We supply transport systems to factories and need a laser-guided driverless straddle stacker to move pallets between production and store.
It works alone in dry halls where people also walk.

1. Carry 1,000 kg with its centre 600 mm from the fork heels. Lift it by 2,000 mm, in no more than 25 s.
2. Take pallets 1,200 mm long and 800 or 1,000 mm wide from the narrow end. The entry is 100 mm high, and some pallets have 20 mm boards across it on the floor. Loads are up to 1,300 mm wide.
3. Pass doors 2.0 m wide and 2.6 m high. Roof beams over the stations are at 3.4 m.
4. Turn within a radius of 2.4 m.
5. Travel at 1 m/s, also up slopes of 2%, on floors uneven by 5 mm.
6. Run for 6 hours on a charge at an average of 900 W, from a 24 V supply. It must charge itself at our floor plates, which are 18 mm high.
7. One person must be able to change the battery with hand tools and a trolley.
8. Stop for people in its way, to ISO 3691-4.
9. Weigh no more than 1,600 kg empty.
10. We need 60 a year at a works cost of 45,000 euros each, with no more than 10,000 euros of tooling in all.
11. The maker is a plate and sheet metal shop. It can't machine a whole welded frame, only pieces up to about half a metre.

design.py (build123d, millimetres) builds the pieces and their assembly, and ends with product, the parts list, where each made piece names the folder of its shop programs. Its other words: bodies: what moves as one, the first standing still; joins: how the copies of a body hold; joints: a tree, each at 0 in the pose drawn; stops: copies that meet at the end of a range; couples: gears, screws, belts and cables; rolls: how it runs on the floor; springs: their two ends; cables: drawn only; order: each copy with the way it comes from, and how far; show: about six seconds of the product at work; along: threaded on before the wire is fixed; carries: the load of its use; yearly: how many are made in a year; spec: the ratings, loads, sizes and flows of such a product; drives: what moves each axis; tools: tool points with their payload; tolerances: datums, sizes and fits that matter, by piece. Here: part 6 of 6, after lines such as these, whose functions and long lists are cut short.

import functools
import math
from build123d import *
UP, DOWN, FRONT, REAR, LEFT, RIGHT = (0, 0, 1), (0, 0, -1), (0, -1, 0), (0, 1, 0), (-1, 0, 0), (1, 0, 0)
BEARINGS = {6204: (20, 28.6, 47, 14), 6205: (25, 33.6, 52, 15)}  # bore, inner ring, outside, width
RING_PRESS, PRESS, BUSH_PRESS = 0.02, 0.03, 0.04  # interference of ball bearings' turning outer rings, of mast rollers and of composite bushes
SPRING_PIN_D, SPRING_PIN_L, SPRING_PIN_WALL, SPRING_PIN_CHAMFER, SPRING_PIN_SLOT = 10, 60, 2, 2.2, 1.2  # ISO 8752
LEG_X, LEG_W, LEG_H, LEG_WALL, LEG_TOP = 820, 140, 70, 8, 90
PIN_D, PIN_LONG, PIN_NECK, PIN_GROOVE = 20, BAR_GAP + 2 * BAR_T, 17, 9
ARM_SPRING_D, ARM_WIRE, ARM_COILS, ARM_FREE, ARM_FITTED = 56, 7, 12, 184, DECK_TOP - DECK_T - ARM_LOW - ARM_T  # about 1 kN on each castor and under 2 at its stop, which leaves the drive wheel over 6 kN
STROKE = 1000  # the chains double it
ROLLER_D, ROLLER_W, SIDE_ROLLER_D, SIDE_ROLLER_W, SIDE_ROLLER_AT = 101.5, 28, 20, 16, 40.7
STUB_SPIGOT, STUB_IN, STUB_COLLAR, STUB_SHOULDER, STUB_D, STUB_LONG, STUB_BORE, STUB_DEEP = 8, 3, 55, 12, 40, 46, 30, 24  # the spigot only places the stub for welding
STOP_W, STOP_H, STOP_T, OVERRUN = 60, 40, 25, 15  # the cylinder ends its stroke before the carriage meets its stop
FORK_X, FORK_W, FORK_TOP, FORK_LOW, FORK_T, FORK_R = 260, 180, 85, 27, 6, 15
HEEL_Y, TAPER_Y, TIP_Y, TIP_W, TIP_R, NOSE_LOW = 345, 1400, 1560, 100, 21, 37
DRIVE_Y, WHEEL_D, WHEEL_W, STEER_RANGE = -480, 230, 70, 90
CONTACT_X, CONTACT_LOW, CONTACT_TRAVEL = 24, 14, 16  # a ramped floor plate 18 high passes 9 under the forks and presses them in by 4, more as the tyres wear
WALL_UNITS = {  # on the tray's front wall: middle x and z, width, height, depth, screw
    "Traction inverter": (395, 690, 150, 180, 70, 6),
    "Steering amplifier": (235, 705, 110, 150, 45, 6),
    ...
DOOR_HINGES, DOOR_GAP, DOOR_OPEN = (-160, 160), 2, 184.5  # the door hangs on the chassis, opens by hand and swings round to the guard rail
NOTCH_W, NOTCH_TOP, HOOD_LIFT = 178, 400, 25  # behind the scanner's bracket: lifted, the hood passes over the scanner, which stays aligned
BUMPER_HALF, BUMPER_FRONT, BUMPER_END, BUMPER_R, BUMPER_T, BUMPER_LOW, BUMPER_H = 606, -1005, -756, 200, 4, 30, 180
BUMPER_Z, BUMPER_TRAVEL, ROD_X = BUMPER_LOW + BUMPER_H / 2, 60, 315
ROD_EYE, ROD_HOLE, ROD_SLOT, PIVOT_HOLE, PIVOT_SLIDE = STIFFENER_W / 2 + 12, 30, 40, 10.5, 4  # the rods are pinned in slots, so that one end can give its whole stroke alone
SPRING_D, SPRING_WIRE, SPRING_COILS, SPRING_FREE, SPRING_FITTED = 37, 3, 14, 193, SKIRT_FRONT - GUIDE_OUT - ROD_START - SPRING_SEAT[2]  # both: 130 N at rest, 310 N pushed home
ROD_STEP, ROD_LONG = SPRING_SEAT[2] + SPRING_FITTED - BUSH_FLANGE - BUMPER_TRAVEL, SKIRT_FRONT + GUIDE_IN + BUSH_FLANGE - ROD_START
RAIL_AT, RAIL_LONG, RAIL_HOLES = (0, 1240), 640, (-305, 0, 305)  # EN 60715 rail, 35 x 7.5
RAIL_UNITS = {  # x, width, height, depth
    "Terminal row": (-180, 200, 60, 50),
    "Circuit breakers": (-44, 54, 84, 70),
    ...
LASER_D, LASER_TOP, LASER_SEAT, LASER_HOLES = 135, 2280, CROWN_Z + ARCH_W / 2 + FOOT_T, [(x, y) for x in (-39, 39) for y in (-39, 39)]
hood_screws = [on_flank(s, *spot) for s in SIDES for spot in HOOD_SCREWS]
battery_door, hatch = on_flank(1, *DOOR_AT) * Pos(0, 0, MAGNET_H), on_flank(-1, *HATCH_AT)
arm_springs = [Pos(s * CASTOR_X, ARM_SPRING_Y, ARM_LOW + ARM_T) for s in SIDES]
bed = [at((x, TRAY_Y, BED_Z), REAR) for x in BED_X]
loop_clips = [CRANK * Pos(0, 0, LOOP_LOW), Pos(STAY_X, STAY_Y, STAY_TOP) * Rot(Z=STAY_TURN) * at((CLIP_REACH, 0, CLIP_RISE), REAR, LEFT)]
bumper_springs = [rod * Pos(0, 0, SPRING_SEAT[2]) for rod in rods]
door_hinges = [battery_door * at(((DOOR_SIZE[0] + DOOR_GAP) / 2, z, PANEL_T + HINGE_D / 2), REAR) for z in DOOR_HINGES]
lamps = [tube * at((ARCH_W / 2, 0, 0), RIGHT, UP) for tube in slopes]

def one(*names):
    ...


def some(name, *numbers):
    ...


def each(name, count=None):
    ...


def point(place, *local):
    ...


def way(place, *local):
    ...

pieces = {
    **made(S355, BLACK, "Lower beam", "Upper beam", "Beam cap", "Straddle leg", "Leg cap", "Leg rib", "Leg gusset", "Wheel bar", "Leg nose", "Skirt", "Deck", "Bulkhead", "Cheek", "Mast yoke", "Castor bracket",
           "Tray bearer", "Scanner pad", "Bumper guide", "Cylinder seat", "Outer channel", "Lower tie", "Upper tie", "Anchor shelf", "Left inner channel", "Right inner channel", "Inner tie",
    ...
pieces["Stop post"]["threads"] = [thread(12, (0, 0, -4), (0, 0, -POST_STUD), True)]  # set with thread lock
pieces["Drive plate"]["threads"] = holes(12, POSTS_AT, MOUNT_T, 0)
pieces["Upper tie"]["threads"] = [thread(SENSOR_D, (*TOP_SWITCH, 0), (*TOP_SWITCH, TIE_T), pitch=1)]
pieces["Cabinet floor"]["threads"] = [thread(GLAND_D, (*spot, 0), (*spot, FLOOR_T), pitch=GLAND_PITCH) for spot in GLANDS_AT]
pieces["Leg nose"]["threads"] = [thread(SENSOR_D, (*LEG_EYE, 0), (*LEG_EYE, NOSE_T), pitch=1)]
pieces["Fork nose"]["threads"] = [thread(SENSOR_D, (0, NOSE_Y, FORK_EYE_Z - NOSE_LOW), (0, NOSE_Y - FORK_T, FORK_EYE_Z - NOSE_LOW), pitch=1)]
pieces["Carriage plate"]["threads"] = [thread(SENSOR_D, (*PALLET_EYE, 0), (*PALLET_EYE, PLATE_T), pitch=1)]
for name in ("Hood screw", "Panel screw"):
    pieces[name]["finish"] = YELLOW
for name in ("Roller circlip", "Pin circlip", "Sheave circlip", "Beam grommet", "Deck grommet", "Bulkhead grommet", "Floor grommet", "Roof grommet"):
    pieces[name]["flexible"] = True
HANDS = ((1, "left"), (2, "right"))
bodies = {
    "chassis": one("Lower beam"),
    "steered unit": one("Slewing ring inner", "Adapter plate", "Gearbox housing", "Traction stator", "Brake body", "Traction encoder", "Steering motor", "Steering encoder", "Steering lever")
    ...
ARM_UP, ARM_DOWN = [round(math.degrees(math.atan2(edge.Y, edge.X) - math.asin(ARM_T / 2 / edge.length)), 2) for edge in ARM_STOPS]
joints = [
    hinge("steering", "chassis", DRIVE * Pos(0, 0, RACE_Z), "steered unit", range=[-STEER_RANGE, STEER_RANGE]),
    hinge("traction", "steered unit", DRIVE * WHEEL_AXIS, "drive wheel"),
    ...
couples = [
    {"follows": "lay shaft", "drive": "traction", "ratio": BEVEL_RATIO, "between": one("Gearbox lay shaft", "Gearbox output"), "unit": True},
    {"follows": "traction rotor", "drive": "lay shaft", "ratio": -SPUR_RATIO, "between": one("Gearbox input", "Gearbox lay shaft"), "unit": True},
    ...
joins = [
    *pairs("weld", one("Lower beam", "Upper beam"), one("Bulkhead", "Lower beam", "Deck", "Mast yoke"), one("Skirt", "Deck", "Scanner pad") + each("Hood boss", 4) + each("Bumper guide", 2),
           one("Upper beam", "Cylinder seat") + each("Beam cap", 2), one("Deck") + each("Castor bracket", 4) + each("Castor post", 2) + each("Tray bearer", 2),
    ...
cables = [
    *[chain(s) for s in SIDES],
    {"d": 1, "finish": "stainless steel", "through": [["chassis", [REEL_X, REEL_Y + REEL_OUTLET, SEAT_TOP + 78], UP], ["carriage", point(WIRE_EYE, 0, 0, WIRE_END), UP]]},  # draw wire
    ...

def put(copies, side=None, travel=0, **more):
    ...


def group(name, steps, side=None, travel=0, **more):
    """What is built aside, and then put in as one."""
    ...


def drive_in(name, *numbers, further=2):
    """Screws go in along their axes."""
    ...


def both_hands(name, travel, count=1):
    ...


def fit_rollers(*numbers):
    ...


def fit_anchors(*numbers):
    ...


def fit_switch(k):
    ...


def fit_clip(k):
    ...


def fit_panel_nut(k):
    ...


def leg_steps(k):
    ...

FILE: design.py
def load_wheel_steps(k):
    ring = lambda n: some("Wheel bearing inner ring", n) + some("Wheel bearing outer ring", n)
    return [*group(f"load wheel {k}", [put(some("Load wheel", k)), put(ring(2 * k - 1), LEFT, 20), put(ring(2 * k), RIGHT, 20), put(some("Wheel spacer", 2 * k - 1), LEFT, 10), put(some("Wheel spacer", 2 * k), RIGHT, 10)], UP, 110),
            put(some("Wheel pin", k), (2 * k - 3, 0, 0), PIN_LONG + 5)]


def castor_steps(k):
    return [*group(f"castor {k}", [put(some("Castor arm", k)), put(some("Castor hub", k), REAR, 20), put(some("Castor bush", 2 * k - 1), LEFT, 25), put(some("Castor bush", 2 * k), RIGHT, 25),
                                   put(some("Castor spring", k), UP, 20)], DOWN, 330),
            put(some("Castor pin", k), (3 - 2 * k, 0, 0), PIN_LONG + 5), put(some("Castor collar", k), DOWN, 20), put(some("Castor shim", 2 * k), DOWN, 20), put(some("Castor shim", 2 * k - 1), DOWN, 20),
            put(some("Castor plate", k) + some("Castor fork", k) + some("Castor wheel", k), DOWN, 200)]


def sheave_steps(k):
    out, inward, ring = (2 * k - 3, 0, 0), (3 - 2 * k, 0, 0), lambda n: some("Sheave bearing inner ring", n) + some("Sheave bearing outer ring", n)
    return [*group(f"sheave {k}", [put(some("Sheave", k)), put(ring(2 * k - 1), out, 45), put(ring(2 * k), out, 30), put(some("Sheave circlip", k), out, 15),
                                   put(some("Sheave spacer", 2 * k - 1), inward, 15), put(some("Sheave spacer", 2 * k), out, 15)], DOWN, 110),
            put(some("Sheave pin", k), inward, 90), put(some("Pin circlip", k), out, 10)]


def fork_steps(k):
    return group(f"fork {k}", [
        put(some("Fork blade", k)), put(some("Fork rib", 2 * k - 1, 2 * k), DOWN, 60), put(some("Heel plate", 2 * k - 1, 2 * k), DOWN, 260),
        put(some("Fork shank", k), REAR, 20), put(some("Fork hanger", k), UP, 30), put(some("Fork tip", k), UP, 20),
        put(some("Fork nose", k), DOWN, 20), put(some("Photoelectric sensor", k + 2), REAR, 40), put(some("Sensor nut", k + 11), FRONT, 35)], (2 * k - 3, 0, 0), 300)


chassis_steps = [
    put("Lower beam-1"), *leg_steps(1), *leg_steps(2), put(each("Leg gusset", 2), UP, 20), put("Upper beam-1", UP, 20), *both_hands("Beam cap", 20),
    put("Cylinder seat-1", UP, 20), put(each("Outer channel", 2), UP, 20),
    put(one("Lower tie", "Upper tie"), FRONT, 20), put("Shelf ledge-1", FRONT, 20), put("Bulkhead-1", FRONT, 40), put("Mast yoke-1", UP, 10, path=[[0, 0, 20], [0, -160, 0]]), *both_hands("Cheek", 420), put(each("Guard rail", 2), REAR, 60),
    *group("front body", [put("Deck-1"), put(each("Castor bracket", 4) + each("Castor post", 2), DOWN, 20), put(each("Tray bearer", 2), UP, 20), put("Skirt-1", FRONT, 650), *both_hands("Hood boss", 20, 2),
                          put("Scanner pad-1", FRONT, 20), put(each("Bumper guide", 2), FRONT, 40)], FRONT, 60),
    put("Hood rest-1", FRONT, 30), put("Door post-1", RIGHT, 20), put(some("Hinge lower half", 5, 6), RIGHT, 20), put(some("Hinge ring", 5, 6), way(door_hinges[0]), 25),
    put(some("Photoelectric sensor", 1, 2), REAR, 45), put(some("Sensor nut", 10, 11), FRONT, 30), *load_wheel_steps(1), *load_wheel_steps(2), *drive_in("Wheel pin screw, thread lock"),
    put(each("Beam grommet", 2) + each("Bulkhead grommet", 2), FRONT, 14), put(each("Deck grommet", 3), UP, 20),
    put(one("Charging block") + each("Charging contact", 2), FRONT, 30), *drive_in("Charging block screw, thread lock"),
    put(some("Guide bush", 1, 3), FRONT, 25), put(some("Guide bush", 2, 4), REAR, 25),
    *group("bumper set", [put("Bumper-1"), put("Bumper beam-1", REAR, 20), *both_hands("Beam sleeve", 50), *drive_in("Bumper screw"), put(each("Bumper nut", 2), REAR, 20), put(each("Bumper rod", 2), REAR, ROD_EYE + 5),
                          put(each("Bumper pin", 2), UP, SPRING_PIN_L), put(each("Spring seat", 2), REAR, ROD_LONG + 5), put(each("Bumper spring", 2), REAR, ROD_LONG + 5)], FRONT, 200),
    put(each("Bumper collar", 2), REAR, 20), *drive_in("Collar screw, thread lock"), *fit_switch(3), *fit_switch(4),
    *castor_steps(1), *castor_steps(2), *drive_in("Castor pin screw, thread lock"), *drive_in("Castor stop screw, thread lock"), *drive_in("Castor screw, thread lock", further=170),
]
drive_steps = group("drive unit", [
    put("Adapter plate-1"), put(one("Slewing ring outer", "Slewing ring inner"), UP, 20), put(one("Gearbox housing", "Gearbox input", "Gearbox lay shaft", "Gearbox output"), DOWN, 20), *drive_in("Gearbox screw"),
    put("Drive wheel-1", LEFT, 60), *drive_in("Wheel screw, thread lock"),
    *group("steering motor set", [put(one("Steering motor", "Steering motor shaft")), put("Steering pinion-1", UP, 60), put("Pinion washer-1", UP, 15), *drive_in("Pinion screw, thread lock")], DOWN, 65),
    *drive_in("Steering motor screw"),
    put(one("Steering encoder", "Steering encoder shaft"), DOWN, 60), *drive_in("Steering encoder screw, thread lock"), put("Encoder pinion-1", UP, 40), *drive_in("Encoder pinion screw"),
    put("Drive plate-1", UP, 20), *drive_in("Ring screw"), put(one("Traction stator", "Traction rotor"), UP, 130), *drive_in("Motor screw"),
    put(one("Brake body", "Brake disc"), UP, 90), put(one("Traction encoder", "Traction encoder hub"), UP, 30), *drive_in("Traction encoder screw, thread lock"),
    *drive_in("Encoder hub screw", further=20), put("Loop bracket-1", UP, 40), *drive_in("Brake screw, thread lock"), *fit_clip(1), put("Loop clip nut-1", way(loop_clips[0], *FRONT), 15),
    put("Steering lever-1", FRONT, 40), *drive_in("Lever screw"), put(each("Stop post", 2), UP, 25), *fit_switch(1), *fit_switch(2)], UP, 400) + drive_in("Drive plate screw")
mast_steps = [
    put(one("Cylinder barrel", "Cylinder rod"), REAR, 150), *drive_in("Cylinder screw"), put("Height encoder-1", UP, 20), *drive_in("Height encoder screw, thread lock"),
    *group("inner mast set", [
        put("Head plate-1"), put(each("Sheave lug", 4), DOWN, 20), put(each("Chain keeper", 2), FRONT, 60), put(one("Left inner channel", "Right inner channel"), DOWN, 20), put("Head band-1", DOWN, 20), put(each("Inner tie", 2), FRONT, 20),
        put(some("Roller stub", 1, 2), LEFT, 20), put(some("Roller stub", 3, 4), RIGHT, 20), *sheave_steps(1), *sheave_steps(2), *drive_in("Sheave pin screw, thread lock", further=40),
        put("Stop block-2", RIGHT, 50), put("Stop block-4", LEFT, 50), *drive_in("Stop block screw", 2, 4), *fit_rollers(1, 2, 3, 4),
        *group("carriage set", [put("Carriage plate-1"), put("Chain plate-1", FRONT, 20), *both_hands("Carriage cheek", 20), put(some("Roller stub", 5, 6), LEFT, 20), put(some("Roller stub", 7, 8), RIGHT, 20),
                                *fit_rollers(5, 6, 7, 8), *fit_anchors(3, 4), put("Draw wire end-1", DOWN, 10), put("Photoelectric sensor-5", REAR, 45), put("Sensor nut-14", FRONT, 20),
                                *fork_steps(1), *fork_steps(2), put(each("Fork washer", 2), UP, 10), *drive_in("Fork screw, thread lock")], DOWN, 620),
        put(some("Stop block", 1, 3), DOWN, 50), *drive_in("Stop block screw", 1, 3)], UP, 2000),
    *drive_in("Rod screw, thread lock"),
    *group("shelf set", [put("Anchor shelf-1"), *fit_anchors(1, 2)], path=[[0, 0, 22], [0, -160, 0]]), *drive_in("Shelf screw, thread lock"),
    put("Mast switch-1", FRONT, 40), *drive_in("Mast switch screw"), put("Mast box-1", FRONT, 40), *drive_in("Mast box screw"), put("Proximity switch-3", FRONT, 30), put("Sensor nut-9", FRONT, 25),
]
bay_steps = [
    *group("power stage", [put("Battery tray-1"), put("Loop stay-1", FRONT, 20), put(one(*WALL_UNITS), FRONT, 20), *drive_in("Power stage screw, thread lock"),
                           *[put(some("Bed axle", k) + some("Bed roller", k), UP, 50) for k in range(1, len(bed) + 1)], *drive_in("Bed screw, thread lock")], UP, 550),
    *drive_in("Tray screw, thread lock"), put("Battery keeper-1", UP, 60), *drive_in("Keeper screw, nylon patch", 1, 2), put(one("Battery", "Battery plug"), RIGHT, 1000),
    put("Battery keeper-2", path=[[0, 0, 12], [60, 0, 0]]), *drive_in("Keeper screw, nylon patch", 3, 4),
    *group("power pack", [put("Power pack tank-1"), put("Power pack valve block-1", UP, 20), *drive_in("Tank screw"), put("Power pack motor-1", UP, 20), *drive_in("Pump motor screw")], UP, 450),
    *drive_in("Power pack screw, thread lock"), *fit_clip(2),
]
hood_steps = [
    *group("scanner set", [put("Scanner bracket-1"), put(one("Safety scanner", "Safety scanner window"), FRONT, 60), *drive_in("Scanner screw, thread lock")], FRONT, 60),
    *drive_in("Scanner bracket screw, thread lock"),
    *group("hood set", [put("Hood-1"), put(some("Hood insert", 1, 2), way(battery_door), 20), put(some("Hood insert", 3, 4), way(hatch), 20), put(each("Door magnet", 2), way(battery_door), 20),
                        put("Hatch-1", LEFT, 20), *drive_in("Panel screw"),
                        put(one("Palm stop body", "Palm stop head"), UP, 20), fit_panel_nut(3), put("Palm stop contacts-1", DOWN, 20)], path=[[0, 0, HOOD_LIFT], [0, -900, 0]]),
    *[put(some("Hood washer", k, k + 1), way(hood_screws[k - 1]), 10) for k in (1, 3)], *drive_in("Hood screw"),
    *group("battery door set", [put("Battery door-1"), put(some("Hinge upper half", 5, 6), RIGHT, 20)], path=[way(door_hinges[0], 0, 0, 24), [0, -20, 0], [60, 0, 0]]),
]
cabinet_steps = [
    *group("cabinet", [
        put("Cabinet wall-1"), put(each("Backplate boss", 4), FRONT, 20), put("Cabinet floor-1", DOWN, 20), put("Cabinet roof-1", UP, 20), *both_hands("Hinge lower half", 20, 2), put(each("Hinge ring", 4), UP, 25),
        put(each("Floor grommet", 4) + each("Floor gland", 4), DOWN, 10), put("Roof grommet-1", UP, 10),
        *group("control panel", [put("Backplate-1"), put(one("DIN rail", "Vehicle computer") + each("Standoff", 4), FRONT, 20), *drive_in("Rail screw, thread lock"), *drive_in("Computer screw, thread lock"),
                                 *[put(one(name), RIGHT, RAIL_LONG) for name in RAIL_UNITS], put("Output board-1", FRONT, 20), *drive_in("Board screw")], FRONT, 380), *drive_in("Backplate screw, thread lock"),
        put(one("Fan frame", "Fan rotor"), UP, 20), put("Fan guard-1", UP, 10), *drive_in("Fan screw"), put(one("Display", "Display screen"), RIGHT, 50), *drive_in("Display screw", further=60),
        put(one("Emergency stop body", "Emergency stop head"), LEFT, 20), put(["Emergency stop body-2", "Emergency stop head-2"], RIGHT, 20), put(each("Push button", 4) + one("Key switch"), RIGHT, 55),
        put(one("Signal column foot", "Signal column light", "Signal column neck", "Signal column sounder"), UP, 20), put("Buzzer-1", UP, 20), put(each("Panel socket", 2), RIGHT, 20),
        *[fit_panel_nut(k) for k in (1, 2, *range(4, 13))],
        put("Emergency stop contacts-1", RIGHT, 20), put("Emergency stop contacts-2", LEFT, 20), put("Mullion-1", FRONT, 30), put("Radio-1", UP, 20), *drive_in("Radio screw")], FRONT, 700),
    *drive_in("Cabinet screw, thread lock"),
    *group("left door set", [put("Left door-1"), put("Door lip-1", REAR, 20), put(some("Hinge upper half", 1, 2), LEFT, 20)], path=[[0, 0, 24], [0, -60, 0]]),
    *group("right door set", [put("Right door-1"), put(some("Hinge upper half", 3, 4), RIGHT, 20), put(one("Handle plate", "Handle lever"), FRONT, 50), *drive_in("Handle screw, thread lock"),
                              put("Handle cam-1", REAR, 40)], path=[[0, 0, 24], [0, -80, 0]], aside={"Mullion-1": [-20, 0, 0]}),
    *drive_in("Mullion screw, thread lock"),
    *group("arch", [put("Arch crown-1"), put("Laser seat-1", UP, 20), put(each("Arch slope", 2), DOWN, 20), put(each("Arch leg", 2), DOWN, 20), put(each("Arch foot", 2), DOWN, 20),
                    put(one("Navigation laser base", "Navigation laser window"), UP, 20), *drive_in("Levelling screw, thread lock"), *drive_in("Laser screw"),
                    put("Laser junction box-1", DOWN, 20), *drive_in("Laser box screw, nylon patch"),
                    *[put(some("Warning lamp", k), way(lamps[k - 1]), 20) for k in (1, 2)], *drive_in("Lamp screw, nylon patch")], UP, 40), *drive_in("Arch screw, thread lock"),
]

product = {
    "name": "Autonomous forklift AGV (laser-guided straddle stacker)",
    "yearly": 60,
    "pieces": pieces,
    "bodies": bodies,
    "joins": joins,
    "joints": joints,
    "couples": couples,
    "stops": [
        {"joint": "bumper", "at": 0, "between": ["Bumper collar-1", "Guide bush-2"]},
        {"joint": "bumper", "at": BUMPER_TRAVEL, "between": ["Bumper rod-1", "Guide bush-1"]},
        *[{"joint": "lift", "at": end, "between": one("Cylinder rod", "Cylinder barrel")} for end in (0, STROKE)],
        {"joint": "carriage", "at": 0, "between": ["Mast roller outer ring-5", "Stop block-1"]},
        {"joint": "carriage", "at": STROKE + OVERRUN, "between": ["Mast roller outer ring-6", "Stop block-2"]},
        *[{"joint": f"{hand} castor arm", "at": end, "between": some("Castor arm", k) + some(name, k)} for k, hand in HANDS for end, name in ((-ARM_UP, "Castor post"), (ARM_DOWN, "Castor collar"))],
        *[{"joint": "battery door", "at": end, "between": ["Battery door-1", other]} for end, other in ((0, "Door magnet-1"), (DOOR_OPEN, "Guard rail-2"))],
        *[{"joint": f"{hand} contact", "at": end, "between": some("Charging contact", k) + one("Charging block")} for k, hand in HANDS for end in (0, CONTACT_TRAVEL)],
    ],
    "springs": [
        *[{"copy": f"Bumper spring-{k}", "from": ["bumper", point(seat)], "to": ["chassis", point(seat, 0, 0, SPRING_FITTED)]} for k, seat in enumerate(bumper_springs, 1)],
        *[{"copy": f"Castor spring-{k}", "from": [f"{hand} castor arm", point(seat)], "to": ["chassis", point(seat, 0, 0, ARM_FITTED)]} for (k, hand), seat in zip(HANDS, arm_springs)],
    ],
    # Traction: 7.3 N m x 28 x 0.93. Steering: 57 N m (1.27 N m x 50 x 0.9) x 100/18 x 0.9. Lift: 140 and 160 bar on a 50 mm bore, 6 l/min.
    "drives": [
        {"joint": "traction", "by": one("Traction stator", "Traction rotor"), "rated": 190, "peak": 450, "speed": 500, "brake": True},
        {"joint": "steering", "by": one("Steering motor", "Steering motor shaft"), "rated": 280, "peak": 560, "speed": 60},
        {"joint": "lift", "by": one("Cylinder barrel", "Cylinder rod"), "rated": 27000, "peak": 31000, "speed": 50, "brake": True},  # no brake, but the check valve holds the load
    ],
    "tools": [{"on": "Fork blade-2", "at": [0, HEEL_Y + FORK_T + 600, FORK_TOP], "payload_kg": 1000}],
    "carries": [{"on": each("Fork blade", 2), "newtons": 9810}],
    "rolls": {"along": FRONT, "driven_by": "traction", "wheels": [["traction", "Drive wheel-1"], *[[f"{hand} {kind.lower()}", f"{kind}-{k}"] for k, hand in HANDS for kind in ("Load wheel", "Castor wheel")]]},
    "tolerances": {
        "Sheave": {"features": [{"at": [(BEARINGS[6205][2] - RING_PRESS) / 2, 0, 0], "size": "JS6"}]},
        "Roller stub": {"features": [{"at": [(STUB_D + PRESS) / 2, 0, STUB_SHOULDER + ROLLER_W / 2], "size": "js6"}, {"at": [STUB_BORE / 2, 0, STUB_LONG - STUB_DEEP / 2], "size": "JS6"}]},
    },
    "cables": cables,
    "order": chassis_steps + drive_steps + mast_steps + bay_steps + cabinet_steps + hood_steps,
    "show": [
        {"move": {"traction": -360}, "seconds": 1.2},
        {"move": {"lift": STROKE}, "light": True, "seconds": 1.8},
        {"move": {"lift": 100}, "seconds": 1.4},
        {"move": {"steering": STEER_RANGE}, "seconds": 0.7},
        {"move": {"steering": 0}, "seconds": 0.7},
        {"move": {"traction": 180}, "seconds": 1.4},
    ],
    "spec": {"grams": 1400000, "size": [2 * LEG_X + LEG_W, TIP_Y - BUMPER_FRONT, LASER_TOP], "volts": 24, "watts": 900, "run_hours": 6},
}
